# Cordless robotic pool cleaner that also skims the surface

**Who needs it**
- Owners of private pools who now vacuum the floor and net the leaves as two jobs.
- We sell online and ship by parcel. Leaks, damage in transit and parts that wear out early drive our returns.

**What it must do**
- Clean floor, walls and waterline, and collect leaves afloat, without a cable.
- Run 5 hours of floor cleaning on a charge.
- Move at least 20,000 litres of water an hour at full power.
- Hold back dirt of 0.2 mm and coarser. Carry 1 kg of wet leaves in at least 4.5 litres.

**Limits**
- At most 480 × 440 × 320 mm and 12 kg dry, so that one person can lift it.
- Hoisted out full of water, its grip must take 200 N.
- Pool water with chlorine, sand and sun; IP68 to 3 m depth.
- No finger may reach a turning blade, to ISO 13857, whether the machine is shut or open for emptying.
- In its carton it survives an 800 mm drop with the battery fitted.
- The owner replaces whatever wears on the pool floor with one screwdriver.

**Volume and cost**
- 60,000 a year.
- Shelf price about 1,000 euros; factory cost at most 280 euros.

**Maker**
- A plastics moulder with hand assembly.
- The largest moulded part is 450 × 400 mm.
- Machining after moulding is limited to one simple operation on a part.

## Design

**What the pool asks of it**

- At 3 m the water presses with 1000 × 9.81 × 3 = 29 kPa.
- Dry, 10.4 kg weighs 102 N. The 200 N hoist therefore allows for about 10 kg of trapped water.
- On a wall the machine must weigh almost nothing, yet afloat it must carry itself.

**1. Flood the hull and seal one box.** A watertight body of only 400 × 370 × 110 mm displaces 16 litres and needs about 16 kg to sink, which breaks the 12 kg limit. So the hull floods. Battery, boards, track motors and pump motor share one sealed box, 188 × 236 mm inside. Its lid carries 29 kPa × 193 × 241 mm = 1.35 kN. A bare 3 mm plate of PP-GF30, clamped at its edge, would sag 0.0195 × 0.029 × 193⁴ / (5000 × 3³), about 6 mm. Ribs both ways and three posts in the box therefore carry it.

**2. Tracks, with the brushes on the same motors.** Four wheels are cheaper, but the belly is 15 mm off the floor and the axles are 324 mm apart, so the edge of a step would ground it. Tracks carry it across. Brushes with their own motors would add sealed shafts and cost, so pinions in the wheels' ring gears turn the four rollers.

- The gearmotor gives 0.65 N m at 122 rpm. Through 56:16 teeth that is 2.28 N m at 35 rpm, or 2.28 / 0.0515 = 44 N of pull a side at 0.19 m/s, before gear losses and the brushes' share.
- The rollers turn at 122 rpm with a 32 mm radius. Their fins run at 0.41 m/s, 0.22 m/s faster than the tracks, so they scrub.
- At the peak of 4 N m, a drive pinion's tooth carries 4 / 3.5 / 0.012 = 95 N. Its root stress is 95 / (14.3 × 1.5 × 0.3) = 15 MPa, which is low for acetal.
- The TPU track is moulded 5 mm short in length, so it needs no tensioner.

**3. One pump for two mouths.** A second pump for skimming would add a motor, a seal and a filter. Instead, one door shuts the floor slot of 170 × 36 mm and another the skimming opening of 232 × 51.5 mm. A wall round basket and pump, with foam seals above and below, makes the pump draw through the basket.

- The impeller is 66 mm across with a 24 mm hub and 66 mm pitch. At 2,800 rpm it sweeps 0.00297 m² × 3.1 m/s = 33,000 L/h without slip, which leaves room for losses above 20,000.
- It runs 0.8 mm clear at the tightest point, in PA6-GF30 on an 8 mm shaft. The motor gives 0.25 N m.
- The upward exhaust also holds the robot to a wall. At 20,000 L/h through 2,830 mm² of outlet the thrust is 1000 × 0.00556² / 0.00283 = 10.9 N at most. Against an estimated 2.7 N of weight in water, the tracks then need a friction of at least 0.25.
- Each door actuator gives 0.4 N m. With 10 kPa across it, the skimmer door needs 119 N × 0.029 m = 3.4 N m. The pump must slow down before a door moves.

**4. Float on air, steer by jets.** Thrusters that hold the robot up would drain the battery all the time it skims. Four soft bladders hold 2 × 0.50 + 2 × 0.42 = 1.84 L, or 18 N of lift. A 4 L/min air pump fills them in about 28 s through a breather in the brow, the first place to leave the water. The price is that a robot that stops on the floor stays there. We must still ask the buyer whether fetching it with a pole will do; otherwise it needs a store of air. Two jets at the tail drive it afloat; their potted wet motors need no shaft seals.

**5. Lift the frame, not the cover.** The handle is screwed through the upper frame into the mouth liner. Sloping stays carry the pull to the tray, which bears on the wall round basket and pump and so on the deck; four pillars hold it down. Eight screws hold deck to chassis, 200 / 8 = 25 N each if shared evenly. The cover only latches over a nose on the handle.

**6. Split the skin by direction of draw.** One lower shell would have mouth, side ports and control field pulling four ways. Lip, cheeks, pods and tail panel are separate, and each draws outward. The largest mouldings, the chassis (424 × 336 mm) and upper frame (407 × 374 mm), fit the press.

**7. Energy and wiring.** The 21.6 V, 10 Ah pack holds 216 Wh, so five hours allow 43 W on average. At its rated 4.2 A the pump alone would empty it in 2.4 h. At 70% speed it takes about 91 × 0.7³ = 31 W, so floor cleaning runs at reduced speed. Nine keyed plugs and one coaxial plug on the lid serve all the wet electrics. A jet, door actuator or the floor sonar can be changed with the box shut; the front sonar is glued in. Inside, leads have slack so that the lid can be held 90 mm up while they are plugged in.

**How the pieces are made**

- At 60,000 a year moulds pay for nearly every shape. Walls are mostly 2.5 mm, with 1° of draft outside and 0.6° in holes and bosses.
- Shells, frame, deck and chassis: ASA, for sun. Box, lid and doors: PP-GF30, for stiffness.
- Wheels, pinions and seal carriers: acetal. Wheels and brush pinions run on HDPE bushes. Only the carriers are bored afterwards, in one operation.
- Box gasket: silicone, pressed as an endless ring.
- Motor brackets, pump plate and trim weight: stamped. Foam pads and filter mesh: die cut. Foam floats and PVC roller tubes: sawn.
- Bought: motors with their drivers, actuators, battery, valves, sonars, sockets, bearings, seals and screws.

**Order of assembly**

1. Mount gearmotors, battery on its foam, clamp and boards in the box. Build pump motor, valves and sockets into the lid, connect, close with 20 screws and test for leaks.
2. Fit rollers, floor door, sonars and front bladders to the chassis, then trim weight, box, impeller, duct and grille.
3. Build jets, shells and mouth on the deck, lower it onto the chassis and plug in its leads.
4. Fit pinions, bushes, wheels, tracks and track covers.
5. Add rear bladders, upper frame, handle, basket and cover.

For service, a track cover pulls off and two screws free the wheels and track. With both tracks off, the brush pinions pull out and two screws under the floor release a pair of rollers.

**Check against the brief**

- Size: met, 434 × 396 × 285 mm of the 480 × 440 × 320 mm allowed.
- Mass: met, 10.4 kg against 12 kg.
- Floor, walls, waterline and skimming: to be tested. Grip on wet tile decides the walls. Afloat I estimate 11° nose up under way, with 25 mm of water over the skimmer's sill.
- 5 hours: to be tested; it holds only at a 43 W mean, not at full pump power. The pump's 31 W leave 12 W for tracks, boards and sensors; if they draw more, the pump must run slower still.
- 20,000 L/h: to be tested.
- 0.2 mm dirt: missed by my own estimate. The mesh is 150 µm, but I estimate that about 2% of the flow slips past the basket, and the lid's two 5 mm vents stand open to the pump. The lid's hooks catch in blind grooves, since windows through the wall would stand open too. A soft lip must seal the basket against collar and throat, and float valves must shut the vents, where wet mesh would trap air. Still to be worked out are a lip that doesn't catch on the throat's edges when the basket is lifted, and a float that drops again for air after the pump has drawn on it. The model has neither lip nor valves, and both must be in before release; a test with 0.2 mm sand must then show whether the lid's rim needs a lip too.
- 4.5 litres and 1 kg: met inside the machine, not yet for lifting out. The basket holds just over 5 litres, and its bail hangs on two 5 mm rivets that carry about 7 N each. But only about 2 litres lie below the sill of its skimming opening, so leaves could spill as it is lifted out. A flap there, not in the model yet, must hold them back.
- 200 N hoist: to be tested. I estimate that the latch gives up 0.6 of its 1.6 mm bite.
- IP68 at 3 m, chlorine, sand and sun: to be tested.
- Fingers, by the standard's table for children from 3 years: met. At the pump's inlet 6 mm slots end 22 mm from the blades and need 20; 7 mm slots would need 40. Over the pump's outlet five bars leave gaps of at most 9.5 mm. These need 80 mm, and the blades lie at least 86 mm below, or 82 with the cover open. Three bars would flow more freely, but their gaps of up to 15.5 mm would need 120 mm even from age 14. At the jets, gaps under 7 mm lie over 40 mm from the rotors. The close guards cost some flow, so the 20,000 L/h must be measured with them.
- 800 mm drop: to be tested. The pack is clamped on foam for it.
- One screwdriver: met for tracks and brushes, since wheels and roller supports share one size of screw, 3.5 mm.
- Maker's limits: met. Chassis and upper frame, at 424 × 336 and 407 × 374 mm, stay within 450 × 400 mm, and only the seal carriers are machined, in one boring.
- 280 euros: not costed; quotes for the bought parts, and moulding and assembly times, must show it before release. Shared brush drive, one pump for both mouths and tracks without tensioners serve it.

design.py (build123d, millimetres) builds the pieces and their assembly, and ends with product, the parts list, where each made piece names the folder of its shop programs. Its other words: bodies: what moves as one, the first standing still; joins: how the copies of a body hold; joints: a tree, each at 0 in the pose drawn; stops: copies that meet at the end of a range; couples: gears, screws, belts and cables; rolls: how it runs on the floor; cables: drawn only; order: each copy with the way it comes from, and how far; show: about six seconds of the product at work; along: threaded on before the wire is fixed; slings: cloth or cord fast to two bodies; limbs: a latch, tab or flap that bends as part of its piece; yearly: how many are made in a year; spec: the ratings, loads, sizes and flows of such a product; drives: what moves each axis; tools: tool points with their payload. Part 1 of 4:

FILE: design.py
"""Cordless tracked pool cleaner with a skimming mouth. x runs from the mouth to the tail, +y is the robot's right, z is up."""

import math
from functools import cache

from build123d import *


WALL, DRAFT, FINE_DRAFT, JOINT_GAP, PRESS = 2.5, 1.0, 0.6, 0.3, 0.1
SIDES = (1, -1)

# Thread-forming screws: thread, length, head, head height, pilot hole, clearance hole, boss
BIG = dict(d=3.5, length=13, head=6.6, high=2.9, pilot=2.8, clear=4.0, boss=7.5)
SMALL = dict(d=2.9, length=9.5, head=5.5, high=2.4, pilot=2.3, clear=3.4, boss=6.2)
TINY = dict(d=2.2, length=6.5, head=4.2, high=1.8, pilot=1.7, clear=2.7, boss=4.8)
M3 = dict(d=3, length=8, head=5.6, high=2.4, clear=3.4)

# Tracks and wheels
WHEEL_X, WHEEL_Z = 162, 55
TRACK_Y, TRACK_WIDTH, TOOTH_WIDTH = 153, 37, 27
BELT_OUT, BELT_IN, BELT_TOOTH_R, CLEATS = 53, 50, 46.9, 48
BELT_X = WHEEL_X - 1.3  # moulded 5 shorter than it runs, so that it is always taut
SPROCKET_TEETH, BELT_TEETH, SPROCKET_ROOT = 32, 96, 46.6
TRACK_PITCH = 4 * WHEEL_X / (BELT_TEETH - SPROCKET_TEETH)  # stretched, the same on the straights and round the wheels
SPROCKET_R = TRACK_PITCH * SPROCKET_TEETH / (2 * math.pi) - (BELT_OUT - BELT_IN) / 2
COVER_R, COVER_PANEL_R, COVER_Y, COVER_CROWN = 48.5, 33, 187, 6
COVER_CLIPS = [(x, z) for x in (-80, 80) for z in (-24, 24)]  # about the cover's middle
MODULE, RING_TEETH, PINION_TEETH, BACKLASH, GEAR_WIDTH = 1.5, 56, 16, 0.3, 15
STUB_D, STUB_Y, BUSH_D, BUSH_WAIST, HUB_LENGTH = 18, 168, 23, 5.5, 27
MESH_DX, MESH_DZ = 18, 24  # from a wheel's axis to its pinions: 30 in all
ROLLER_X, ROLLER_Z, ROLLER_R = WHEEL_X + MESH_DX, WHEEL_Z - MESH_DZ, 32  # the floor bends the fins by 1; more would lift the light robot off its tracks
DRIVE_X, DRIVE_Z = WHEEL_X - MESH_DX, WHEEL_Z + MESH_DZ
ROLLER_Y, ROLLER_LENGTH, FIN_RINGS, FINS = 4, 126, 3, 10
TUBE_FLATS, TUBE_WALL, PLUG_LENGTH, PLUG_FLANGE, SHANK_FLATS, JOURNAL_D = 24, 2, 16, 2, 10, 12
SUPPORT_X, SUPPORT_Y, SUPPORT_WEB, SUPPORT_PIN = 135, 9, 3.4, 10

# Chassis
FLOOR_Z, FLOOR_TOP, CHASSIS_Y, CHASSIS_TOP, NOSE_R = 15, 18, 150, 121, 50
NECK_FRONT, NECK_REAR, NECK_Z, NECK_BLEND = -197, 181, 88, 6
ARCH_Y, ARCH_Z, HOOD_X = 134, 68, 145
WINDOW_Y, WINDOW_Z, SONAR_Z = 70, 95, 108
LUG_XS, LUG_Y, LUG_Z = (-140, -104, 66, 118), 157.5, 118
INLET_X, INLET_WIDTH, INLET_Y, INLET_AXIS_Z, TRUNNION_D = -77, 36, 85, 46, 10
INLET_AXIS_X = INLET_X - INLET_WIDTH / 2 + TRUNNION_D / 2 + 0.5  # the open door hangs along the front wall and leaves 29 clear
COLLAR_SCREWS = [(INLET_X + 27 * a, 60 * b) for a in SIDES for b in SIDES]
DRAIN_X, DRAIN_YS, DRAIN_PLUGS = 127, (50, 112), [(-13, y) for y in (-20, 0, 20)]  # lowest when the robot hangs on its handle
DOWN_SONAR, SONAR_D, SONAR_EAR = (-117, 0), 16, 17

# Hull: rings of (front, rear, half width, front radius, rear radius) with their height, or their share of the crown's
HULL_Z, SHOULDER_Z, SEAM_Z, BAND_Z, TOP_Z, TOP_X, HALF_WIDTH = 124, 200, 212, 222, 285, -95, 187
WALL_RINGS = [(-209, 181, 174, 33, 58, HULL_Z), (-211, 185, 180, 35, 63, 127), (-213, 187, 183, 35, 65, 143), (-215, 189, 186, 35, 66, 172), (-217, 190, 187, 35, 66, SHOULDER_Z)]
DOME_RINGS = [(-217, 190, 187, 34, 66, 0.58), (-216, 188, 185, 36, 66, 0.88), (-207, 178, 176, 43, 64, 0.98), (-190, 160, 161, 50, 62, 1), (-160, 132, 134, 55, 60, 1), (-115, 92, 94, 55, 55, 1), (-60, 48, 48, 34, 34, 1), (-8, 8, 8, 6, 6, 1)]
LIP_SEAM_X, TAIL_SEAM_Y, NOTCH_Y, NOTCH_Z, NOTCH_X = -166, 128, 106, 135, -202
POD_EDGE = [(-93, 120), (-76, 140, 30), (-43, BAND_Z, 26)]  # where the pale cheek ends
# Pod: rows of (y, front at the top, front at the bottom, rear, bottom, top)
POD_ROWS = [(135, 42, 14, 183, 129, 218), (155, 46, 17, 182, 130, 218), (172, 50, 21, 179, 132, 217.5), (184, 55, 26, 174, 136, 217), (192, 60, 32, 167, 143, 216), (196, 65, 38, 159, 150, 213), (198, 70, 45, 150, 158, 208)]
PORT = [(-49, 132, 3), (33, 132, 22), (50, 194, 8), (-25, 194, 22)]
PORT_Y, PORT_BLEND, LOUVRE_Z = 143, 1.5, 166

# Mouth: rows of (x, half width, ceiling, width and height of the upper corners)
MOUTH_ROWS = [(-224, 177, 274, 97, 66), (-190, 166, 248, 80, 46), (-152, 146, 230, 52, 30), (-136, 131, 225, 34, 24), (-100, 130, 222, 32, 23)]
LIP_Z, CHEEK_X, THROAT_X, THROAT_Z = 153, -139, -117, 156
POST_X, POST_Y, POST_HIGH, POST_SCREW = -202, 141, 43, 14
DOOR_X, DOOR_Z, DOOR_Y, DOOR_STOP, DOOR_OPEN = -125, 213, 119, 5.5, 105  # hung at its top, it swings up out of the water
SKIM_Y, SILL_Z, SKIM_TOP = 116, 158.5, 210  # the opening behind the door
LINER_FEET = [(-178, 130), (-178, -130), (-150, 0)]

# Top cover, handle and tray
COVER_EDGE = [(-189, 96, 250), (-168, 175, 30), (20, 173, 1500), (151, 156, 48), (154, 60, 400)]
SLOT_X, SLOT_Y, SLOT_R, SLOT_BLEND = -158, 90, 16, 2
GRILLE_LENGTH, GRILLE_WIDTH, GRILLE_R, GRILLE_Z, SCOOP_FALL, SLAT_PITCH = 64, 66, 24, 273.5, 5.5, 11.5  # gaps under 10, over 80 from the blades, to ISO 13857
HINGE_X, HINGE_Y, HINGE_Z, HINGE_PIN, COVER_OPEN = 145, 56, 239.5, 5, 95
STRAP_Y, STRAP_WIDTH, STRAP_THICK, STRAP_FOOT_X, STRAP_EYE_X, STRAP_EYE_Z = 152, 12, 1, 10, -50, 255.5
LATCH_X, LATCH_Z, LATCH_ROOT, LATCH_WIDTH, LATCH_NOSE, LATCH_BITE, LATCH_FREE = -153, 243, 280, 24, 10, 1.6, 4
TRAY_Z, HANDLE_Z, HANDLE_SCREW, REST, REST_Z, REST_D = 226, 252, (-170, 104), (-148, 104), 268, 10
PILLARS = [(x, y * s) for x, y in ((-70, 154), (132, 126)) for s in SIDES]
STAY_FOOT_X, STAY_Y, STAY_SLIT = -78, 157, 2  # where the stays of the handle meet the tray
SHELL_LUG_Z = 131
SIDE_STOPS, TAIL_STOPS = [(-119, 184.2, SEAM_Z), (-60, 184.2, SEAM_Z), (-6, 183.9, BAND_Z), (116, 182.7, BAND_Z)], [(186.3, y, BAND_Z) for y in (30, 90)]  # just inside the shells' top edges
TAIL_SKIN_X, TAIL_TAB_YS, TAIL_TAB_DEPTH = 189.4, (-80, 0, 80), 4
LIP_GATE, CHEEK_GATE, POD_GATE, TAIL_GATE = (-208, 128), (-137, 173), (60, 173), (180, 0)  # under the shells; the deck has a dimple for each
LIP_SCREWS, TAIL_SCREWS = [(-198, 117), (-198, -117), (-178, 160), (-178, -160)], [(171, 92), (171, -92)]
CHEEK_SCREWS, POD_SCREWS = [(-154, 167), (-120, 167)], [(-58, 166), (95, 134), (152, 134)]

# Filter well: a wall on the deck, round basket and pump, from the chassis up to a seal under the cover. The pump draws only from this room.
WELL_Z, WELL_REAR, WELL_Y, WELL_R = 150, 85, 136, 10  # inside, at that height
TAPE_WIDTH, TAPE_THICK, TAPE_SQUEEZE, HOOD_WALL = 8, 4, 1.3, 2

# Sealed box and what it holds
BOX_FRONT, BOX_REAR, BOX_Y, BOX_Z, BOX_TOP, BOX_WALL, BOX_R = -26, 162, 118, 22, 104, 3, 6
BOX_FOOT_XS = (-15, 78)
BOX_FEET = [(x, 104 * s) for x in BOX_FOOT_XS for s in SIDES]
BOX_SCREWS = [(x, (BOX_Y + 10) * s) for x in (-12, 30, 72, 114) for s in SIDES] + [(x, y) for x in (BOX_FRONT - 10, BOX_REAR + 10) for y in (-104, -54, 0, 54, 104)] + [(BOX_REAR + 3, (BOX_Y + 7) * s) for s in SIDES]
GASKET_IN, GASKET_WIDTH, GASKET_HIGH, GROOVE_WIDTH, GROOVE_DEPTH = 2.5, 2.4, 2.8, 3.6, 2.2
SHAFT_D, SHAFT_FLAT, SEAL_D, SEAL_WIDTH, SEAL_SEAT = 8, 3, 16, 5, 15.94
SNOUT_Y, CARRIER_D, CARRIER_SPIGOT, CARRIER_NOSE, CARRIER_EAR = 134, 22, 10, 15.5, 19
SEAL_STACK = CARRIER_NOSE - 1.5 - 3 * SEAL_WIDTH  # where bearing and seals begin
MOTOR_Y, MOTOR_D, MOTOR_LENGTH, MOTOR_PITCH_D, PINION_SEAT_Y = 113, 32, 75, 26, 162.5
BRACKET_SHEET, BRACKET_Z, BRACKET_SCREWS = 1.5, 61, [(108, 100), (120, 100)]
BATTERY_X, BATTERY_SIZE, BATTERY_Z = 30, (72, 224, 40), 27
CLAMP_SCREWS = [(x, 72 * s) for x in (-14, 74) for s in SIDES]
DRIVER_X, MAIN_X, BOARD_Z, BOARD_SIZE, BOARD_HOLES = 52, 1, 77, (48, 200), [(19 * s, y) for s in SIDES for y in (-84, 0, 84)]
LID_POST_X, LID_POST_YS = 86, (-60, 0, 60)  # carry the water's pressure from lid to floor
PLINTH_FRONT, PLINTH_REAR, PLINTH_Y, PLINTH_Z, DECK_SEAL_WIDTH = 58, 161, 37, 119, 6
AIR_X, AIR_Y, AIR_Z, AIR_EAR, AIR_DROP, NOZZLE_Y, NOZZLE_ZS = 110, -72, 101, 18, 15, -16, (80, 92)
VALVE_X, VALVE_EAR, VALVE_HIGH, VALVE_PORTS = 145, 26, 40, {"right": 14, "intake": 0, "left": -14}
SOCKET_ROWS = {70: ("floor door", None, "floor sonar", "front sonar"), 101: ("skimmer door", "antenna", "panel", "vent"), 119: ("right jet", "tail", "button", "left jet")}  # the first row lies in the well
SOCKETS = {name: (x, y) for x, row in SOCKET_ROWS.items() for name, y in zip(row, (24, 8, -8, -24)) if name}
EDGE_PLUGS = {"right track": 69, "right jet": 51, "valves": 31, "tail": 16, "panel": -13, "button": -27, "air pump": -37, "left jet": -51, "left track": -69}  # along the driver board's rear edge
TOP_PLUGS = {"battery": (44, 92), "pump": (36, 42), "link": (36, -52), "main link": (17, -52), "floor door": (38, 12), "floor sonar": (38, -12), "skimmer door": (60, 12), "front sonar": (60, -12)}
RADIO_Y = 86
RADIO_JACK = (MAIN_X + 5.5, RADIO_Y + 3)

# Main pump
PUMP_D, PUMP_Z, PUMP_LENGTH, PUMP_PLATE_Y, TOWER_TOP = 48, 92, 44, 33, 152
IMPELLER_Z, IMPELLER_D, DUCT_INLET, DUCT_BORE = 169, 66, 164, 68
DUCT_TOP, DUCT_LEG_X, DUCT_LEG_Y, DUCT_FOOT_Z, GRILLE_SCREW_Y = 250, 30.5, 36, 119, 44
GUARD_X, GUARD_Y, GUARD_Z, GUARD_SLOT, GUARD_SLOT_TOP, GUARD_PITCH = 40, 49.5, 115, 6, 148, 10  # slots 21 or more from the blades, to ISO 13857

# Jets
JET_Y, JET_Z, JET_BORE, JET_MOTOR_X, JET_HUB_X, JET_BLEED_X = 161, 166, 36, 116, 156, 128
JET_SCREWS, JET_LUG_Z = [(107, 130), (118, 130)], JET_Z - WALL / 2

# Basket, bladders and trim
# With its bladders flat the robot weighs 2.7 N under water. Full, they add 1.8 L, and it floats 16 degrees nose up. Under way the jets press the nose down
# to 11 degrees, with 25 of water over the sill of the skimmer, the nozzles of the posts 20 over the surface and the slots of the pump's guard 50 under it.
BASKET_FRONT, BASKET_STEP, BASKET_REAR, BASKET_Y, BASKET_NOTCH = -112.8, -43, 77, 130, 51
BASKET_Z, WING_Z, BASKET_TOP, BASKET_WALL = 57, 124, 251, 2
BAIL_X, BAIL_Z, BAIL_REACH, BAIL_WIDTH, BAIL_THICK, BAIL_REST, BAIL_EYE, RIVET_D, RIVET_GRIP = -32, 241, 58, 12, 2.1, 18, 6.1, 5, 5
FLAP_PLUGS = [(-26, y) for y in (-66, -22, 22, 66)]
FRONT_BLADDER, FRONT_BLADDER_AT = (69, 113, 72), (-156, 66.5, 75.5)  # full; the place is the middle of its mouth
REAR_BLADDER, REAR_BLADDER_AT = (72, 78, 86), (125, 75, 210)
FRONT_PORT, FRONT_EAR, REAR_PORT, REAR_BOSS = (0, 46), 61.5, (17, 0), 28
BLADDER_R, FITTING_D, FITTING_SEAT = 14, 6, 7
BREATHER_AT, NOSE_LUG_WIDTH, NOSE_SEAT, RIM_NOTCH_Y, RIM_NOTCH_Z = (-198, 80, 266), 2.4, 6, 129, 268  # in the brow of the mouth, the first place to leave the water; the antenna lies opposite
FRONT_FLOAT, FRONT_FLOAT_AT, SIDE_FLOAT, SIDE_FLOAT_AT = (34, 32, 74), (-96, 164), (96, 32, 17), (64, 164)
TRIM_WEIGHT, TRIM_WEIGHT_X, TRIM_WEIGHT_Y = (48, 262, 3), BOX_FOOT_XS[1], -14

# Vents at the top of the hollows that are open only below
VENT_D, VENT_Y, FENDER_VENT_X, FENDER_VENT_Z = 5, 60, 185, 95
COVER_VENT_X, COVER_VENT = -35, (4, 16)  # in the front slope of the scoop

# Controls on the tail
PANEL_X, PANEL_Z, LIGHT_Z, SLIDER_Z, SLIDER_TRAVEL, BUTTON_Y = 184.5, 185, 193, 177, 10, -76
CHARGE_Y, STUDS = 75, [(93, 193), (93, 177)]  # the studs sense water
TAIL_DRAINS, TAIL_DRAIN_Z = [y * s for y in (20, 52, 113) for s in SIDES], 133
POD_FACE_X, POD_DEPTH, POD_EAR = 180.5, 10, 56


def slope(degrees):
    return math.tan(math.radians(degrees))


def polar(r, degrees):
    return r * math.cos(math.radians(degrees)), r * math.sin(math.radians(degrees))


def spot(axis, u, v, level):
    """The point (u, v) of a sketch across that axis: (x, y) across z, (x, z) across y, (y, z) across x."""
    return Vector({"x": (level, u, v), "y": (u, level, v), "z": (u, v, level)}[axis])


def rect(u0, u1, v0, v1, r=0):
    return [(u0, v0, r), (u1, v0, r), (u1, v1, r), (u0, v1, r)]


def centred(u, v, length, width, r=0):
    return rect(u - length / 2, u + length / 2, v - width / 2, v + width / 2, r)


def both_sides(half):
    """Corners on +v, followed by their mirror images."""
    return half + [(u, -v, *r) for u, v, *r in half[::-1]]


def mirrored(places):
    return [(x, y * s) for s in SIDES for x, y in places]


def hexagon(flats, r=0):
    return [(*polar(flats / math.sqrt(3), 60 * k), r) for k in range(6)]


def sketch(corners, axis="z", level=0, grow=0):
    """A face through corners (u, v) or (u, v, radius), offset outward by grow."""
    points = [Vector(c[0], c[1]) for c in corners]
    hand = math.copysign(1, sum(a.cross(b).Z for a, b in zip(points, points[1:] + points[:1])))
    bends = []
    for k, corner in enumerate(corners):
        a, b = (points[k] - points[k - 1]).normalized(), (points[(k + 1) % len(points)] - points[k]).normalized()
        turn = math.atan2(a.cross(b).Z, a.dot(b)) * hand
        tip = points[k] + Vector(a.Y + b.Y, -a.X - b.X) * (hand * grow / (1 + a.dot(b)))
        r = max(corner[2] + grow * math.copysign(1, turn), 0.3) if corner[2:] and corner[2] else 0
        run = r * math.tan(abs(turn) / 2)
        bend = [tip - a * run, tip + (b - a).normalized() * (math.hypot(r, run) - r), tip + b * run] if r else [tip]
        bends.append([spot(axis, p.X, p.Y, level) for p in bend])
    edges = []
    for bend, following in zip(bends, bends[1:] + bends[:1]):
        edges += [Edge.make_three_point_arc(*bend)] if len(bend) == 3 else []
        edges += [Edge.make_line(bend[-1], following[0])] if (bend[-1] - following[0]).length > 1e-6 else []
    return Face(Wire(edges))


def drawn(face, way, draft):
    """A face extruded along way, its sides leaning in by the draft."""
    solid = Solid.extrude(face, way)
    sides = [f for f in solid.faces() if abs(f.normal_at().dot(way.normalized())) < 0.5]
    return solid.draft(sides, Plane(face.center(), z_dir=way), draft) if draft else solid


def prism(corners, axis, start, end, draft=0, grow=0):
    """A sketch extruded along the axis from start to end."""
    return drawn(sketch(corners, axis, start, grow), spot(axis, 0, 0, end - start), draft)


def rod(u, v, d, axis, start, end, draft=0):
    """A round boss or hole, d across at its start."""
    plane, length = Plane(spot(axis, u, v, start), z_dir=spot(axis, 0, 0, end - start)), abs(end - start)
    return Solid.make_cone(d / 2, d / 2 - length * slope(draft), length, plane) if draft else Solid.make_cylinder(d / 2, length, plane)


def block(x0, x1, y0, y1, z0, z1):
    return prism(rect(x0, x1, y0, y1), "z", z0, z1)


def turned(profile):
    """A section of (radius, z) corners revolved about z."""
    return Solid.revolve(sketch(profile, "y"), 360, Axis.Z)


def paired(solids):
    """Features on the +y side, with their mirror images."""
    return [*solids, *(s.mirror(Plane.XZ) for s in solids)]


def cut(features):
    add(features, mode=Mode.SUBTRACT)


def keep(feature):
    add(feature, mode=Mode.INTERSECT)


def bosses(places, screw, foot, top, axis="z"):
    return [rod(u, v, screw["boss"], axis, top, foot, -FINE_DRAFT) for u, v in places]


def pilots(places, screw, mouth, floor, axis="z"):
    return [rod(u, v, screw["pilot"], axis, mouth, floor, FINE_DRAFT) for u, v in places]


def clearances(places, screw, start, end, axis="z"):
    return [rod(u, v, screw["clear"], axis, start, end) for u, v in places]


def gear_outline(teeth, tip, root, thicker, level):
    """Involute teeth of 20 degrees between two radii, the first on +x; thicker: along the pitch circle."""
    pitch = MODULE * teeth / 2
    base = pitch * math.cos(math.radians(20))
    involute = lambda r: math.tan(math.acos(min(base / r, 1))) - math.acos(min(base / r, 1))
    half = lambda r: math.degrees((math.pi * MODULE / 2 + thicker) / (2 * pitch) + involute(pitch) - involute(r))
    at = lambda r, degrees: Vector(*polar(r, degrees), level)
    flank, step, edges = (root, (max(root, base) + tip) / 2, tip), 360 / teeth, []
    for a in (step * k for k in range(teeth)):
        edges.append(Edge.make_three_point_arc(*(at(r, a - half(r)) for r in flank)))
        edges.append(Edge.make_three_point_arc(at(tip, a - half(tip)), at(tip, a), at(tip, a + half(tip))))
        edges.append(Edge.make_three_point_arc(*(at(r, a + half(r)) for r in flank[::-1])))
        edges.append(Edge.make_three_point_arc(at(root, a + half(root)), at(root, a + step / 2), at(root, a + step - half(root))))
    return Face(Wire(edges))


def flatted(d, flat, start, end, draft=0):
    """A bore along z with a flat at that distance from the axis; the sizes hold at its start."""
    return rod(0, 0, d, "z", start, end, draft) & prism(rect(-d, flat, -d, d), "z", start, end, draft)


# Running gear. Wheels, pinions and bushes are drawn along z, which points outboard, from the track's inner edge.
def belt_place(teeth):
    """Where the track lies, at one pitch all round, so many teeth on from its hindmost point; +y points out of the loop."""
    r, straight = (BELT_OUT + BELT_IN) / 2, 2 * BELT_X
    lap, share = divmod(2 * teeth / BELT_TEETH, 1)
    along = share * (math.pi * r + straight)
    run = min(max(along - math.pi * r / 2, 0), straight)
    return Rot(0, 0, 180 * lap) * Pos(BELT_X - run, 0) * Rot(0, 0, math.degrees((along - run) / r) - 90)


def make_track():
    loop = lambda r: rect(-BELT_X - r, BELT_X + r, -r, r, r)
    cleat = prism([(-2.2, BELT_OUT - 0.5), (2.2, BELT_OUT - 0.5), (1.2, WHEEL_Z), (-1.2, WHEEL_Z)], "z", 0, TRACK_WIDTH)
    tooth = prism([(-2.9, BELT_IN + 0.5), (-1.6, BELT_TOOTH_R), (1.6, BELT_TOOTH_R), (2.9, BELT_IN + 0.5)], "z", 0, TOOTH_WIDTH)
    with BuildPart() as track:
        extrude(sketch(loop(BELT_OUT)), TRACK_WIDTH, dir=(0, 0, 1))
        extrude(sketch(loop(BELT_IN)), TRACK_WIDTH, dir=(0, 0, 1), mode=Mode.SUBTRACT)
        add([belt_place(k * BELT_TEETH / CLEATS) * cleat for k in range(CLEATS)])
        add([belt_place(k) * tooth for k in range(BELT_TEETH)])
    return track.part


def sprocket_outline(level, less):
    step, corners = 360 / SPROCKET_TEETH, []
    for k in range(SPROCKET_TEETH):
        for r, share in ((SPROCKET_ROOT, 0.23), (SPROCKET_R, 0.35), (SPROCKET_R, 0.65), (SPROCKET_ROOT, 0.77)):
            corners.append(polar(r, step * (k + share)))
    return sketch(corners, "z", level, -less)


WHEEL_HOLES = [polar(30, 60 * k + 30) for k in range(6)]


def make_wheel():
    pitch, rim, web = MODULE * RING_TEETH / 2, TOOTH_WIDTH + 0.5, GEAR_WIDTH + WALL
    ring = lambda level, more: gear_outline(RING_TEETH, pitch + 1.9 + more, pitch - 1.1 + more, BACKLASH / 2 + 2 * more, level)
    with BuildPart() as wheel:
        loft([sprocket_outline(0, rim * slope(FINE_DRAFT)), sprocket_outline(rim, 0)], ruled=True)
        add(rod(0, 0, 2 * SPROCKET_R - 0.6, "z", rim, rim + 2))  # flange, which guides the belt's teeth
        loft([ring(0, GEAR_WIDTH * slope(FINE_DRAFT)), ring(GEAR_WIDTH, 0)], ruled=True, mode=Mode.SUBTRACT)
        cut(rod(0, 0, 2 * pitch + 4, "z", rim + 2, web, DRAFT))
        add([rod(0, 0, BUSH_D + 6, "z", GEAR_WIDTH, 0, FINE_DRAFT), rod(0, 0, BUSH_D + 6, "z", web, HUB_LENGTH, FINE_DRAFT)])
        with PolarLocations(0, 6):
            add(prism(rect(BUSH_D / 2 + 1, pitch + 3, -0.9, 0.9), "z", web, HUB_LENGTH - 2, FINE_DRAFT))
        cut([rod(x, y, 14, "z", 0, rim) for x, y in WHEEL_HOLES])
        cut(turned([(0, -0.1), (BUSH_D / 2 + 0.85, -0.1), (BUSH_D / 2 + 0.25, 0.5), (BUSH_D / 2 - 0.03, HUB_LENGTH + 0.1), (0, HUB_LENGTH + 0.1)]))
    return wheel.part


def make_wheel_bush():
    foot, top, bore = CHASSIS_Y - TRACK_Y, HUB_LENGTH + 0.4, STUB_D / 2 + 0.15
    with BuildPart() as bush:
        revolve(sketch([(bore + 0.5, foot), (15, foot), (15, -0.3), (BUSH_D / 2, -0.3), (BUSH_D / 2 - 0.28, top - 0.5), (BUSH_D / 2 - 0.7, top), (bore + 0.15, top), (bore - 0.1, BUSH_WAIST), (bore, foot + 0.5)], "y"), Axis.Z)
        with PolarLocations(0, 2):  # keys, between the ribs of the stub
            add(prism([polar(bore + 0.5, 12), polar(bore + 0.5, 45), polar(bore + 0.5, 78), polar(7, 73), polar(7, 45), polar(7, 17)], "z", BUSH_WAIST + 2.5, BUSH_WAIST - 2.5))
    return bush.part


def make_wheel_disc():
    seat, top, cup = STUB_Y - TRACK_Y, HUB_LENGTH + 0.4, STUB_D / 2 + 0.1
    with BuildPart() as disc:
        revolve(sketch([(BIG["clear"] / 2, seat), (cup - 0.8, seat), (cup - 0.15, seat + 0.6), (cup, top), (18, top), (18, top + 2), (cup - 2.2, top + 2), (cup - 2.5, seat + WALL), (BIG["clear"] / 2, seat + WALL)], "y"), Axis.Z)
    return disc.part


def pinion_teeth():
    pitch, start, end = MODULE * PINION_TEETH / 2, 0.3, GEAR_WIDTH - 0.4
    outline = lambda level, less: gear_outline(PINION_TEETH, pitch + MODULE - less, pitch - 1.25 * MODULE - less, -BACKLASH / 2 - 2 * less, level)
    return Solid.make_loft([outline(start, 0).outer_wire(), outline(end, (end - start) * slope(FINE_DRAFT)).outer_wire()], ruled=True)


def make_drive_pinion():
    foot, seat = CHASSIS_Y - TRACK_Y, PINION_SEAT_Y - TRACK_Y
    with BuildPart() as pinion:
        add([pinion_teeth(), rod(0, 0, 14, "z", 1, foot, DRAFT)])
        cut([flatted(SHAFT_D + 0.04, SHAFT_FLAT + 0.02, seat, foot, -FINE_DRAFT), rod(0, 0, SHAFT_D + 1, "z", foot, foot + 0.5, 45)])
        cut([rod(0, 0, 16, "z", GEAR_WIDTH, seat + 2, DRAFT), *clearances([(0, 0)], M3, seat, GEAR_WIDTH)])
        cut(turned([(6.2, 2.5), (7.7, 2.5), (7.9, seat + 2.5), (6, seat + 2.5)]))
    return pinion.part


def make_brush_pinion():
    shoulder = ROLLER_Y + ROLLER_LENGTH + PLUG_FLANGE + 0.3 - TRACK_Y
    tip = shoulder - PLUG_LENGTH
    with BuildPart() as pinion:
        add([pinion_teeth(), rod(0, 0, JOURNAL_D, "z", 1, shoulder, FINE_DRAFT)])
        add(prism(hexagon(SHANK_FLATS, 1), "z", shoulder, tip, FINE_DRAFT))
        chamfer(pinion.edges().group_by(Axis.Z)[0], 0.5)
        cut([rod(0, 0, 15.5, "z", GEAR_WIDTH, 3, DRAFT), rod(0, 0, 6.5, "z", 3, tip + 2, FINE_DRAFT)])
    return pinion.part


def make_roller_bush():
    """The ring on its foot springs out behind the chassis wall."""
    foot, top, bore = ARCH_Y + 0.6 - TRACK_Y, CHASSIS_Y - TRACK_Y, JOURNAL_D / 2 + 0.2
    with BuildPart() as bush:
        revolve(sketch([(bore - 0.2, foot - 1.8), (7.5, foot - 1.8), (8.05, foot - 0.8), (7.87, foot - 0.4), (8.05, top), (10.5, top), (10.5, -0.3), (bore + 0.5, -0.3), (bore, -0.8)], "y"), Axis.Z)
    return bush.part


def make_roller_tube():
    with BuildPart() as tube:
        extrude(sketch(hexagon(TUBE_FLATS)), ROLLER_LENGTH, dir=(0, 0, 1))
        extrude(sketch(hexagon(TUBE_FLATS - 2 * TUBE_WALL)), ROLLER_LENGTH, dir=(0, 0, 1), mode=Mode.SUBTRACT)
    return tube.part


def roller_plug(socket):
    """Stands on the tube's end at z = 0 and reaches down into it; the tube floods and drains through the six holes."""
    with BuildPart() as plug:
        add(prism(hexagon(TUBE_FLATS - 2 * TUBE_WALL - 0.1, 1), "z", 0, -PLUG_LENGTH, FINE_DRAFT))
        chamfer(plug.edges().group_by(Axis.Z)[0], 0.5)
        add(rod(0, 0, TUBE_FLATS + 10, "z", 0, PLUG_FLANGE))
        cut([socket, rod(0, 0, 12.4, "z", PLUG_FLANGE, PLUG_FLANGE - 1.2, 45)])
        with PolarLocations(0, 6):
            cut(rod(8.3, 0, 2.8, "z", -PLUG_LENGTH, PLUG_FLANGE, FINE_DRAFT))
    return plug.part


def make_drive_plug():
    return roller_plug(prism(hexagon(SHANK_FLATS + 0.2, 0.8), "z", PLUG_FLANGE, -PLUG_LENGTH, FINE_DRAFT))


def make_idler_plug():
    return roller_plug(rod(0, 0, SUPPORT_PIN + 0.5, "z", PLUG_FLANGE, -PLUG_LENGTH, FINE_DRAFT))


def make_fin_ring():
    length = ROLLER_LENGTH / FIN_RINGS
    fin = [(15, -1.2), (25, -0.8, 20), polar(ROLLER_R, 9), polar(ROLLER_R - 0.6, 10.8), (24.6, 0.9, 18), (15, 1.2)]
    with BuildPart() as ring:
        add(rod(0, 0, TUBE_FLATS + 9, "z", 0, length))
        with PolarLocations(0, FINS):
            add(prism(fin, "z", 0.8, length - 0.8))
        extrude(sketch(hexagon(TUBE_FLATS)), length, dir=(0, 0, 1), mode=Mode.SUBTRACT)
    return ring.part


def make_roller_support():
    """Drawn in place at the rear; the front one is the same piece turned about. The web leans on the hood, which takes the rollers' load off the foot."""
    keel = FLOOR_Z - WALL - 3.5
    web = [(SUPPORT_X - 5, FLOOR_Z - 1), (SUPPORT_X + 2, keel, 6), (HOOD_X + 12, keel, 10), (ROLLER_X + 12, ROLLER_Z - 9, 9), (ROLLER_X + 12, ROLLER_Z + 14, 9), (HOOD_X + 14, ROLLER_Z + 19, 6), (HOOD_X + 0.1, ROLLER_Z + 6, 10), (HOOD_X - 0.3, FLOOR_Z - 1)]
    with BuildPart() as support:
        add(prism(web, "y", -SUPPORT_WEB / 2, SUPPORT_WEB / 2))
        add(prism(rect(SUPPORT_X - 6, HOOD_X + 3, -SUPPORT_Y - 5, SUPPORT_Y + 5, 2), "z", FLOOR_Z - WALL, FLOOR_Z))
        add(paired([rod(ROLLER_X, ROLLER_Z, SUPPORT_PIN, "y", 0, ROLLER_Y + 12, FINE_DRAFT)]))
        cut(paired([rod(ROLLER_X, ROLLER_Z, SUPPORT_PIN - 4.5, "y", ROLLER_Y + 12, 1, FINE_DRAFT)]))
        cut(clearances([(SUPPORT_X, SUPPORT_Y * s) for s in SIDES], BIG, 0, FLOOR_Z + 1))
    return support.part


def track_cover_skin(less):
    oval = lambda r, level: sketch(rect(-WHEEL_X - r, WHEEL_X + r, -r, r, r), "z", level).outer_wire()
    return Solid.make_loft([oval(COVER_R - less + 0.1, -3.5 - less), oval(COVER_R - less, -0.8 * less), oval(COVER_PANEL_R - less / 5, COVER_CROWN - less)], ruled=True)


CLIP_WIDTH, CLIP_THICK, CLIP_BARB = 12, 2.4, 0.7


def make_track_cover():
    """z points outboard from the cover's rim."""
    wall_out, wall_in = CHASSIS_Y - COVER_Y, CHASSIS_Y - 3.6 - COVER_Y
    with BuildPart() as cover:
        add(track_cover_skin(0))
        cut(track_cover_skin(WALL))
        for x, z in COVER_CLIPS:  # snap arms and the feet that stand on the chassis
            out = math.copysign(1, z)
            add(prism(centred(x, z, CLIP_WIDTH + 0.9, CLIP_THICK + 0.9), "z", COVER_CROWN - 1, wall_in - 4, FINE_DRAFT))
            face = z + out * (CLIP_THICK / 2 - CLIP_BARB)
            notch = [(face, wall_in + 0.15), (face, wall_out + 0.3), (face + out * 2, wall_out + 5), (face + out * 2, wall_in - 1)]  # a flank of 60 degrees: a firm pull takes the cover off
            lead_in = [(face - out * 0.3, wall_in - 4), (face + out * 2, wall_in - 4), (face + out * 2, wall_in + 4)]
            cut([prism(shape, "x", x - CLIP_WIDTH, x + CLIP_WIDTH) for shape in (notch, lead_in)])
        feet = [(x, 0) for x in (-100, 0, 100)]
        add([rod(x, z, 14, "z", COVER_CROWN - 1, wall_out, FINE_DRAFT) for x, z in feet])
        cut([rod(x, z, 10.6, "z", wall_out, COVER_CROWN - WALL, FINE_DRAFT) for x, z in feet])
    return cover.part


# Chassis
NECK = [(NECK_FRONT, -CHASSIS_Y - 0.5, 28), (NECK_REAR, -CHASSIS_Y - 0.5, 22), (NECK_REAR, CHASSIS_Y + 0.5, 22), (NECK_FRONT, CHASSIS_Y + 0.5, 28)]
INLET = centred(INLET_X, 0, INLET_WIDTH, 2 * INLET_Y, 3)
WINDOW = [(-WINDOW_Y, WINDOW_Z, 9), (WINDOW_Y, WINDOW_Z, 9), (WINDOW_Y + 0.6, CHASSIS_TOP + 1), (-WINDOW_Y - 0.6, CHASSIS_TOP + 1)]
FLOOR_ACTUATOR_Y, ACTUATOR_HOLES, ACTUATOR_FOOT = INLET_Y + 22, [(35, 12), (35, 28)], 7.5
FLOOR_ACTUATOR_SCREWS = [(INLET_AXIS_X + x, FLOOR_ACTUATOR_Y + y) for x, y in ACTUATOR_HOLES]
SUPPORT_SCREWS = [(SUPPORT_X * a, SUPPORT_Y * b) for a in SIDES for b in SIDES]
SONAR_SCREWS = [(DOWN_SONAR[0], SONAR_EAR * s) for s in SIDES]
DRAINS = mirrored([(DRAIN_X, y) for y in DRAIN_YS])
FRONT_CAP_SCREWS = mirrored([(FRONT_BLADDER_AT[0], FRONT_BLADDER_AT[1] + FRONT_EAR * s) for s in SIDES])


def roller_bays(grow=0, half_width=CHASSIS_Y + 10):
    profile = lambda end: [(end * (HOOD_X - 0.7), -5), (end * (HOOD_X + 0.5), 63.5, 33), (end * 222, ARCH_Z + 1), (end * 222, -5)]
    return [prism(profile(end), "y", -half_width, half_width, grow=grow) for end in SIDES]


@cache
def chassis_room(wall=3.0):
    return prism(NECK, "z", CHASSIS_TOP + 1, FLOOR_Z + wall, FINE_DRAFT, -wall).cut(*roller_bays(wall * 0.85))


def leg_pockets():
    """Cored from the right side, behind the wheels."""
    tub = prism(NECK, "z", FLOOR_Z, CHASSIS_TOP, grow=-0.2).cut(*roller_bays(-0.1))
    drums = [rod(WHEEL_X * end, WHEEL_Z, 2 * (NOSE_R - WALL), "y", CHASSIS_Y + 1, ARCH_Y + 3.2, DRAFT) for end in SIDES]
    return [drum.cut(tub, block(-250, 250, 0, 200, 0, FLOOR_TOP), block(-HOOD_X - 2, HOOD_X + 2, 0, 200, 0, 200), block(-WHEEL_X - 16, WHEEL_X + 6, 0, 200, ARCH_Z - 4, 200)) for drum in drums]


def wheel_stub(x):
    """A boss with four ribs, which key the bush."""
    cross = [Pos(x, 0, WHEEL_Z) * Rot(0, turn, 0) * prism(centred(0, 0, STUB_D + 0.3, 2.8), "y", ARCH_Y + 2, STUB_Y, FINE_DRAFT) for turn in (0, 90)]
    return rod(x, WHEEL_Z, BIG["boss"], "y", STUB_Y, ARCH_Y + 2, -FINE_DRAFT).fuse(*cross) & rod(x, WHEEL_Z, STUB_D + 0.3, "y", ARCH_Y + 2, STUB_Y + 1, FINE_DRAFT)


def roller_arch():
    return prism([(-ARCH_Y - 0.6, -5), (ARCH_Y + 0.6, -5), (ARCH_Y - 0.6, ARCH_Z + 0.5, 8), (-ARCH_Y + 0.6, ARCH_Z + 0.5, 8)], "x", -230, 230)


def door_bearings(grow=0.0):
    return rod(INLET_AXIS_X, INLET_AXIS_Z, TRUNNION_D + 0.4 + 2 * grow, "y", -INLET_Y - 5 - grow, INLET_Y + 5 + grow)


def make_chassis():
    brow = prism(rect(-230, 230, -ARCH_Y + 0.6, ARCH_Y - 0.6), "z", WHEEL_Z + 2, CHASSIS_TOP, DRAFT).cut(prism(NECK, "z", WHEEL_Z, CHASSIS_TOP + 1, -FINE_DRAFT))
    ends = [WHEEL_X * end for end in SIDES]
    rollers = [(ROLLER_X * end, ROLLER_Z) for end in SIDES]
    with BuildPart() as chassis:
        add(prism(rect(-WHEEL_X - NOSE_R, WHEEL_X + NOSE_R, WHEEL_Z - NOSE_R, WHEEL_Z + NOSE_R, NOSE_R), "y", -CHASSIS_Y - 10, CHASSIS_Y + 10))
        add(prism(NECK, "z", NECK_Z, CHASSIS_TOP, FINE_DRAFT))
        fillet([edge for edge in chassis.edges(Select.NEW) if edge.center().Z > NECK_Z], NECK_BLEND)
        keep(block(-230, 230, -CHASSIS_Y, CHASSIS_Y, FLOOR_Z, CHASSIS_TOP))
        cut([bay & roller_arch() for bay in roller_bays()])
        cut([rod(x, WHEEL_Z, 2 * (NOSE_R - WALL), "y", -CHASSIS_Y, CHASSIS_Y) & brow for x in ends])
        cut(paired(leg_pockets()))
        add(paired([wheel_stub(x) for x in ends] + [rod(x, z, 21, "y", CHASSIS_Y, ARCH_Y + 2, -DRAFT) for x, z in rollers]))
        cut(chassis_room())
        cut(prism(WINDOW, "x", NECK_FRONT - 2, NECK_FRONT + 6))
        cut(paired([rod(FENDER_VENT_X, VENT_Y, VENT_D, "z", FENDER_VENT_Z - 2, FENDER_VENT_Z + 12, -DRAFT)]))
        # Sides
        add(paired([prism([(x - 7, CHASSIS_Y - 1), (x + 7, CHASSIS_Y - 1), (x + 6, LUG_Y + 6, 5), (x - 6, LUG_Y + 6, 5)], "z", LUG_Z, CHASSIS_TOP) for x in LUG_XS]))
        notch = [(DRIVE_X - CARRIER_D / 2 - 0.1, DRIVE_Z - CARRIER_D / 2 - 0.1, CARRIER_D / 2 + 0.05), (DRIVE_X + CARRIER_D / 2 + 0.1, DRIVE_Z - CARRIER_D / 2 - 0.1, CARRIER_D / 2 + 0.05), (DRIVE_X + CARRIER_D / 2 + 0.6, CHASSIS_TOP + 1), (DRIVE_X - CARRIER_D / 2 - 0.6, CHASSIS_TOP + 1)]
        slots = [prism(centred(x, WHEEL_Z + z - math.copysign(0.95, z), CLIP_WIDTH + 1, CLIP_THICK + 0.6), "y", CHASSIS_Y - 6, CHASSIS_Y + 1) for x, z in COVER_CLIPS]
        cut(paired([prism(notch, "y", CHASSIS_Y - 6, CHASSIS_Y + 1), *slots, *clearances([(x, LUG_Y) for x in LUG_XS], BIG, LUG_Z - 1, CHASSIS_TOP + 1)]))
        cut(paired(pilots([(x, WHEEL_Z) for x in ends], BIG, STUB_Y, ARCH_Y + 5, "y") + [rod(x, z, 16, "y", CHASSIS_Y, ARCH_Y - 2, FINE_DRAFT) for x, z in rollers]))
        # Floor
        add(prism(INLET, "z", INLET_AXIS_Z, FLOOR_TOP - 1, -DRAFT, WALL))
        add(bosses(COLLAR_SCREWS, SMALL, FLOOR_TOP - 1, INLET_AXIS_Z) + bosses(FLOOR_ACTUATOR_SCREWS, SMALL, FLOOR_TOP - 1, INLET_AXIS_Z - ACTUATOR_FOOT) + bosses(SUPPORT_SCREWS, BIG, FLOOR_TOP - 1, FLOOR_Z + 12))
        add(bosses(SONAR_SCREWS, SMALL, FLOOR_TOP - 1, FLOOR_Z + 10) + [rod(x, y, 13, "z", BOX_Z, FLOOR_TOP - 1, -DRAFT) for x, y in BOX_FEET])
        add([prism(centred(x, 0, 1.8, 2 * CHASSIS_Y - 4), "z", FLOOR_TOP - 1, BOX_Z - 0.5, DRAFT) for x in (-39, 10, 50, 105)])
        add([prism(centred(TRIM_WEIGHT_X + 11 * s, 0, 1.8, 2 * CHASSIS_Y - 4), "z", FLOOR_TOP - 1, BOX_Z - TRIM_WEIGHT[2]) for s in SIDES])
        seat = FRONT_BLADDER_AT[2] - WALL
        add([boss.cut(*roller_bays(1)) for boss in bosses(FRONT_CAP_SCREWS, SMALL, WHEEL_Z - 5, seat)])
        cut(pilots(FRONT_CAP_SCREWS, SMALL, seat, seat - 11))
        cut([prism(INLET, "z", INLET_AXIS_Z + 1, FLOOR_Z - 1, FINE_DRAFT, 0.1), door_bearings(), rod(*DOWN_SONAR, SONAR_D + 0.4, "z", FLOOR_Z - 1, FLOOR_TOP + 1)])
        cut(pilots(COLLAR_SCREWS + FLOOR_ACTUATOR_SCREWS, SMALL, INLET_AXIS_Z, FLOOR_Z + 9) + pilots(SONAR_SCREWS, SMALL, FLOOR_Z + 10, FLOOR_Z + 2) + pilots(SUPPORT_SCREWS, BIG, FLOOR_Z, FLOOR_Z + 12))
        cut([rod(x, y, 8.2, "z", FLOOR_Z, BOX_Z - WALL, DRAFT) for x, y in BOX_FEET] + clearances(BOX_FEET, BIG, FLOOR_Z, BOX_Z))
        cut([prism(centred(x + 3, y + dy, 16, 8, 2), "z", FLOOR_Z - 1, FLOOR_TOP + 1) for x, y in DRAINS for dy in (-22, -11, 0, 11, 22)])
        cut([rod(x + dx, y + dy, 4, "z", FLOOR_Z - 1, FLOOR_TOP + 1) for x, y in DRAINS for dx, dy in DRAIN_PLUGS])
    return chassis.part


# The skin of the upper body. Shells, cover and mouth are cut from it and drawn in place.
def crown(x, y):
    """Height of the dome over the plan."""
    ridge = TOP_Z - (42 if x > TOP_X else 30) * ((x - TOP_X) / 250) ** 2
    return SEAM_Z + (ridge - SEAM_Z) * (1 - 0.14 * (y / HALF_WIDTH) ** 2 - 0.45 * (y / HALF_WIDTH) ** 6)


def ring(front, rear, width, front_r, rear_r, height):
    a, b, quarter = front + front_r, rear - rear_r, [22.5 * k for k in range(5)]
    half = [(front, (width - front_r) * f) for f in (0, 0.45, 0.8)]
    half += [(a - dx, width - front_r + dy) for dx, dy in (polar(front_r, turn) for turn in quarter)]
    half += [(a + (b - a) * f, width) for f in (0.1, 0.3, 0.5, 0.7, 0.9)]
    half += [(b + dx, width - rear_r + dy) for dy, dx in (polar(rear_r, turn) for turn in quarter)]
    half += [(rear, (width - rear_r) * f) for f in (0.8, 0.45, 0)]
    return [Vector(x, y, height(x, y)) for x, y in half + [(x, -y) for x, y in half[-2:0:-1]]]


@cache
def hull(inset=0.0):
    net = [ring(*plan, lambda x, y: z) for *plan, z in WALL_RINGS]
    net += [ring(*plan, lambda x, y: SHOULDER_Z + (crown(x, y) - SHOULDER_Z) * share) for *plan, share in DOME_RINGS]
    between = [[p + (q - p) * f for p, q in zip(a, b)] for a, b in zip(net, net[1:]) for f in (0.25, 0.75)]
    net, wires = [net[0], *between[1:-1], net[-1]], []
    for k, points in enumerate(net):
        below, above, count = net[max(k - 1, 0)], net[min(k + 1, len(net) - 1)], len(points)
        points = [p + (points[(i + 1) % count] - points[i - 1]).cross(above[i] - below[i]).normalized() * inset for i, p in enumerate(points)]
        if k in (0, len(net) - 1):
            level = HULL_Z + inset if k == 0 else crown(0, 0) - inset
            points = [Vector(p.X, p.Y, level) for p in points]
        wires.append(Wire([Edge.make_bspline(points, range(count + 1), 3, periodic=True)]))
    return Solid.make_loft(wires)


def mouth_section(x, width, ceiling, across, down, floor, grow=0.0):
    width, ceiling, floor, across, down = width + grow, ceiling + grow * 1.1, floor - grow, across + grow, down + grow
    at, foot = lambda y, z: Vector(x, y, z), 6 + grow
    edges = [Edge.make_line(at(foot - width, floor), at(width - foot, floor)), Edge.make_line(at(width - across, ceiling), at(across - width, ceiling))]
    for s in SIDES:
        edges.append(Edge.make_bezier(at(s * (width - foot), floor), at(s * width, floor), at(s * width, floor + foot)))
        edges.append(Edge.make_line(at(s * width, floor + foot), at(s * width, ceiling - down)))
        edges.append(Edge.make_bezier(at(s * width, ceiling - down), at(s * width, ceiling), at(s * (width - across), ceiling), weights=[1, math.sqrt(0.5), 1]))
    return Wire(edges)


def mouth_floor(x):
    return LIP_Z + (x - POST_X) * slope(DRAFT)


def mouth_notch(grow):
    return prism([(-232, mouth_floor(-232)), (CHEEK_X, mouth_floor(CHEEK_X), 22), (CHEEK_X - 3, 215, 9), (-180, 222.5, 60), (-204, 223.5, 14), (-232, 256)], "y", -200, 200, grow=grow)


@cache
def mouth(grow=0.0):
    """The room inside the mouth: a funnel to the throat, and a notch right across the corners, less a jet fairing on each cheek."""
    funnel = Solid.make_loft([mouth_section(*row, THROAT_Z + (row[0] - THROAT_X) * slope(FINE_DRAFT), grow) for row in MOUTH_ROWS], ruled=True)
    base, ridge = rect(140, 183, 168, 228, 6), rect(156, 162, 177, 224, 2.8)
    fairing = Solid.make_loft([sketch(base, "x", CHEEK_X + 1 + grow, -grow).outer_wire(), sketch(ridge, "x", CHEEK_X - 10 + grow, -grow * 0.6).outer_wire()], ruled=True)
    return mouth_notch(grow).cut(*paired([fairing])).fuse(funnel)


@cache
def pod_skin(inset=0.0):
    wires = []
    for k, (y, front_top, front_bottom, rear, bottom, top) in enumerate(POD_ROWS):
        corners = [(front_bottom, bottom, 9), (rear, bottom, 17), (rear, top, 12), (front_top, top, 7)]
        wires.append(sketch(corners, "y", y - inset * (k / (len(POD_ROWS) - 1)) ** 2, -inset * (1 - 0.6 * (k / (len(POD_ROWS) - 1)) ** 3)).outer_wire())
    return Solid.make_loft(wires)


def cover_plan(grow, bottom=TRAY_Z - 10):
    return prism(both_sides(COVER_EDGE), "z", bottom, TOP_Z + 5, -FINE_DRAFT, grow + (bottom - TRAY_Z) * slope(FINE_DRAFT))


def below_frame(grow=0.0):
    """All that lies under the seam of the upper frame, seen from the side."""
    return prism([(-240, 100), *POD_EDGE[:1], (-46.6, SEAM_Z - 1), (-240, SEAM_Z - 1)], "y", -220, 220).fuse(pod_zone(grow, -220, 220), block(-240, -40, -220, 220, 100, SEAM_Z + grow)).clean()


def pod_zone(grow, start, end):
    return prism([(-103, 100), *POD_EDGE[1:], (220, BAND_Z), (220, 100)], "y", start, end, grow=grow)


UNDERSIDE = [(-205, -170, 30), (177, -170, 55), (177, 170, 55), (-205, 170, 30)]
SLOT = rect(-220, SLOT_X, -SLOT_Y, SLOT_Y, SLOT_R)
GRILLE = centred(1, 0, GRILLE_LENGTH, GRILLE_WIDTH, GRILLE_R)
SCOOP_PLANE = Pos(0, 0, GRILLE_Z) * Rot(0, SCOOP_FALL, 0)
BASKET_PLAN = both_sides([(BASKET_FRONT, BASKET_Y, 10), (BASKET_REAR, BASKET_Y, 10), (BASKET_REAR, BASKET_NOTCH, 10), (BASKET_STEP, BASKET_NOTCH, 8)])


def underside(grow=0.0):
    """The opening that the shells leave underneath; their foot stands on the edge of the deck."""
    return prism(UNDERSIDE, "z", HULL_Z - 20, HULL_Z + 5, grow=grow + 2)


def shell_lug(u, axis, hole, root):
    """A shelf inside a shell, which a screw draws down on a boss of the deck; it thickens toward the wall."""
    tip = hole - math.copysign(5, root - hole)
    return prism(rect(u - 6, u + 6, SHELL_LUG_Z, SHELL_LUG_Z + WALL), axis, tip, root, -FINE_DRAFT, -5 * slope(FINE_DRAFT))


def lug_holes(places):
    return clearances(places, SMALL, SHELL_LUG_Z - 1, SHELL_LUG_Z + WALL + 1)


def seam_tab(u, seam, axis="x", skin=HALF_WIDTH, depth=2):
    """Stands up behind the upper frame and keeps the seam flush."""
    inside, top = skin - WALL - 1.2, seam - JOINT_GAP / 2
    return prism([(skin - 1.6, top - 12), (skin - 1.6, top), (inside, top), (inside - 0.7, top + 3), (inside - depth, top + 3), (inside - depth, top - 3)], axis, u - 1, u + 1)

def seam_stops():
    """Ribs that hang from the upper frame behind cheeks, pods and tail panel, and bear a push on them."""
    edge, tip = JOINT_GAP / 2, -6
    rib = prism([(-8, tip), (-2, tip), (0, edge), (3, edge), (3, 35), (-8, 35)], "y", -2, 2) & prism(rect(-4, 4, -0.7, 0.7), "z", tip, 35, -FINE_DRAFT)
    places = [Pos(*at) * Rot(0, 0, 90) for at in SIDE_STOPS] + [Pos(*at) for at in TAIL_STOPS]
    return paired([place * rib & hull(WALL / 2) for place in places])


def make_lower_lip():
    notch = [(-NOTCH_Y - 14, HULL_Z - 4), (NOTCH_Y + 14, HULL_Z - 4), (NOTCH_Y, NOTCH_Z, 7), (-NOTCH_Y, NOTCH_Z, 7)]
    lugs = [shell_lug(y, "x", x, -216) for x, y in LIP_SCREWS]
    soffit = prism(notch, "x", NOTCH_X - JOINT_GAP, -220, -FINE_DRAFT, 1.8)  # reaches back to the deck's strip, so that the pump draws no water here
    with BuildPart() as lip:
        add(hull() & block(-230, LIP_SEAM_X - JOINT_GAP / 2, -200, 200, 100, 165))
        cut(hull(WALL).cut(*lugs, soffit))
        cut([mouth(WALL + 0.2), underside().cut(*lugs, soffit), *lug_holes(LIP_SCREWS)])
        cut(prism(notch, "x", NOTCH_X, -220, FINE_DRAFT))
    return lip.part


@cache
def make_right_cheek():
    inside = [shell_lug(x, "y", y, HALF_WIDTH) for x, y in CHEEK_SCREWS]
    with BuildPart() as cheek:
        add(hull() & block(LIP_SEAM_X + JOINT_GAP / 2, 0, 150, 200, 100, SEAM_Z - JOINT_GAP / 2))
        cut(hull(WALL).cut(*inside))
        cut([mouth(WALL + 0.2), underside(), pod_zone(JOINT_GAP / 2, 100, 220), *lug_holes(CHEEK_SCREWS)])
        add([seam_tab(x, SEAM_Z) for x in (-124, -66)])
    return cheek.part


def make_left_cheek():
    with BuildPart() as cheek:
        add(make_right_cheek())
        mirror(about=Plane.XZ, mode=Mode.REPLACE)
    return cheek.part


def port_pocket(grow=0.0):
    return prism(PORT, "y", HALF_WIDTH + 20, PORT_Y - grow, DRAFT, grow + 0.4)


def jet_passage():
    """Bored from the tail, through the pod's outlet and the rear wall of its port."""
    guard = [block(0, 57, JET_Y - 30, JET_Y + 30, z - 1.25, z + 1.25) & port_pocket(WALL - 0.2) for z in (JET_Z - 9, JET_Z, JET_Z + 9)]  # slots too narrow for a finger
    inlet = [(JET_Y + y, JET_Z + z) for y, z in (polar(JET_BORE / 2 - 0.5, 22.5 + 45 * k) for k in range(8))]
    return prism(inlet, "x", 170, 30, FINE_DRAFT).cut(port_pocket(), *guard).fuse(rod(JET_Y, JET_Z, JET_BORE, "x", 187, 166, FINE_DRAFT))


@cache
def make_right_pod():
    lugs = [shell_lug(x, "y", y, HALF_WIDTH + 3) for x, y in POD_SCREWS]
    louvre = prism(rect(-45, 48, LOUVRE_Z - 1, LOUVRE_Z + 1), "y", HALF_WIDTH - 2.5, PORT_Y - 1, -FINE_DRAFT)
    with BuildPart() as pod:
        add(hull())
        cut(port_pocket())
        fillet([edge for edge in pod.edges(Select.NEW) if edge.center().Y > PORT_Y + 10], PORT_BLEND)
        keep(pod_zone(-JOINT_GAP / 2, TAIL_SEAM_Y + JOINT_GAP / 2, 220))
        add(pod_skin())
        cut(hull(WALL).fuse(pod_skin(WALL)).cut(port_pocket(WALL - 0.2), *lugs))
        cut(underside().cut(port_pocket(WALL - 0.2)))
        cut(port_pocket())
        add([louvre & port_pocket(1), seam_tab(0, BAND_Z)])
        cut([jet_passage(), *lug_holes(POD_SCREWS)])
    return pod.part


def make_left_pod():
    with BuildPart() as pod:
        add(make_right_pod())
        mirror(about=Plane.XZ, mode=Mode.REPLACE)
    return pod.part


CONTROL_FIELD = centred(8, PANEL_Z, 188, 40, 10)
POD_SCREW_PLACES = [(POD_EAR * s, PANEL_Z) for s in SIDES]


def make_tail_panel():
    field = lambda grow, floor: prism(CONTROL_FIELD, "x", floor, 195, -20, grow)
    inside = [shell_lug(y, "x", x, 192) for x, y in TAIL_SCREWS] + [field(WALL, PANEL_X)]
    with BuildPart() as panel:
        add(hull() & block(150, 200, -TAIL_SEAM_Y + JOINT_GAP / 2, TAIL_SEAM_Y - JOINT_GAP / 2, 100, BAND_Z - JOINT_GAP / 2))
        cut(hull(WALL).cut(*inside))
        cut([underside(), field(0, PANEL_X + WALL), *lug_holes(TAIL_SCREWS)])
        add(bosses(POD_SCREW_PLACES, SMALL, PANEL_X + 1, POD_FACE_X - 5, "x") + [rod(y, z, 8, "x", PANEL_X - 4, PANEL_X + 1, -DRAFT) for y, z in STUDS])
        cut(pilots(POD_SCREW_PLACES, SMALL, POD_FACE_X - 5, PANEL_X + 0.5, "x") + [rod(y, z, STUD_D - 0.1, "x", PANEL_X - 4, PANEL_X + WALL, -FINE_DRAFT) for y, z in STUDS])
        cut([prism(centred(0, LIGHT_Z, 80.6, 4.6, 2.2), "x", PANEL_X - 1, 195), prism(centred(0, SLIDER_Z, 12 + 2 * SLIDER_TRAVEL, 6.5, 1), "x", PANEL_X - 1, 195), *(rod(y, PANEL_Z, 12.2, "x", PANEL_X - 1, 195) for y in (BUTTON_Y, CHARGE_Y))])
        cut([prism(centred(y, TAIL_DRAIN_Z, 22, 7, 2), "x", 176, 195, -DRAFT) for y in TAIL_DRAINS])
        add([seam_tab(y, BAND_Z, "y", TAIL_SKIN_X, TAIL_TAB_DEPTH) for y in TAIL_TAB_YS])
    return panel.part


HINGE_BLOCK_Y, HINGE_BLOCK_WIDTH, HINGE_LUG_WIDTH, HINGE_SLOT_X, SNAP_SLOT = HINGE_Y + 3.3, 16, 6, 133, 12
REAR_CAP_SCREWS = mirrored([(REAR_BLADDER_AT[0], REAR_BLADDER_AT[1] + REAR_BOSS * s) for s in SIDES])


def filter_well(grow, bottom=CHASSIS_TOP, top=TOP_Z):
    """The inside of the well, grown; it narrows upward."""
    return prism(rect(THROAT_X + WALL, WELL_REAR, -WELL_Y, WELL_Y, WELL_R), "z", bottom, top, FINE_DRAFT, grow + (WELL_Z - bottom) * slope(FINE_DRAFT))


TRAY_SIDE, TRAY_REAR = (size + WALL + 0.25 - (TRAY_Z - WELL_Z) * slope(FINE_DRAFT) for size in (WELL_Y, WELL_REAR))


def tray_opening():
    """Fits round the well, which takes the handle's pull from the tray, and is cut back under the stays."""
    edge = STAY_Y + STAY_SLIT
    return prism(both_sides([(-200, 190), (THROAT_X, 190), (THROAT_X, edge), (STAY_FOOT_X, edge), (STAY_FOOT_X, TRAY_SIDE), (TRAY_REAR, TRAY_SIDE, WELL_R + 2)]), "z", TRAY_Z - 12, TOP_Z)


def handle_tabs():
    x, y = HANDLE_SCREW
    return paired([prism([(-192, y - 7), (x + 7, y - 7, 4), (x + 7, y + 8, 4), (-192, y + 14)], "z", HANDLE_Z, HANDLE_Z + WALL)])


def handle_stays(low=0.0, high=WALL, grow=0.0, draft=0):
    """Straps that slope from the tabs to the tray, so that the handle's pull doesn't draw the nose out of the latch."""
    x, y = HANDLE_SCREW
    underside = [(x - 12, HANDLE_Z), (x + 7, HANDLE_Z), (STAY_FOOT_X, TRAY_Z), (STAY_FOOT_X + 4, TRAY_Z)]
    plan = [(x - 8, y - 7), (x + 5, y - 7), (THROAT_X + 7, TRAY_SIDE, 14), (STAY_FOOT_X + 1, TRAY_SIDE), (STAY_FOOT_X + 1, STAY_Y), (THROAT_X - 3, STAY_Y, 20), (x - 8, y + 10)]
    ramp = prism([(u, z + low) for u, z in underside] + [(u, z + high) for u, z in underside[::-1]], "y", 0, HALF_WIDTH)
    return paired([ramp & prism(plan, "z", TRAY_Z, HANDLE_Z + 2 * WALL, draft, grow)])


def rim_notch(grow=0.0):
    """Passes the air hose or the antenna's cable, drains the brow and lets its air out."""
    return prism(centred(-182, RIM_NOTCH_Y, 14, 16), "z", TRAY_Z, RIM_NOTCH_Z + grow, 3, grow)


def make_upper_frame():
    rim = cover_plan(JOINT_GAP + 2.3, TRAY_Z)
    well = cover_plan(JOINT_GAP, TRAY_Z + WALL).fuse(tray_opening() & cover_plan(JOINT_GAP, TRAY_Z - 4))
    ledges = paired([prism(rect(x - 1.1, x + 1.1, STRAP_Y + 9, 190), "z", TRAY_Z, TOP_Z - 20, FINE_DRAFT) & hull(WALL + 0.5) for x in (-100, 30)])  # bear the cover's edge under a hand
    with BuildPart() as frame:
        add(hull().cut(below_frame(JOINT_GAP / 2)))
        cut(hull(WALL).cut(rim))
        cut(well.cut(*handle_tabs(), *handle_stays(), *ledges))
        cut(mouth(WALL + 0.2))
        add(seam_stops())
        # Tray
        cut(clearances(PILLARS, BIG, TRAY_Z - 1, TRAY_Z + 4) + clearances(REAR_CAP_SCREWS, SMALL, TRAY_Z - 1, TRAY_Z + 4) + paired(clearances([HANDLE_SCREW], BIG, HANDLE_Z - 1, HANDLE_Z + 4)))
        slot = prism(centred(HINGE_SLOT_X, HINGE_BLOCK_Y + HINGE_BLOCK_WIDTH / 2, SNAP_SLOT, HINGE_BLOCK_WIDTH + 0.3), "z", TRAY_Z - 1, TRAY_Z + 4)
        cut(paired([slot, rim_notch(), rod(STRAP_FOOT_X, STRAP_Y, RIVET_D + 0.1, "z", TRAY_Z - 1, TRAY_Z + 4)]))
    return frame.part


def scoop(grow=0.0):
    """The hollow behind the grille, which turns the exhaust toward the tail."""
    floor = [(-32, -33, 24), (170, -46, 20), (170, 46, 20), (-32, 33, 24)]
    return SCOOP_PLANE * Solid.make_loft([sketch(floor, "z", -grow, grow * 0.4).outer_wire(), sketch(floor, "z", 14, 17 + grow * 1.6).outer_wire()], ruled=True)
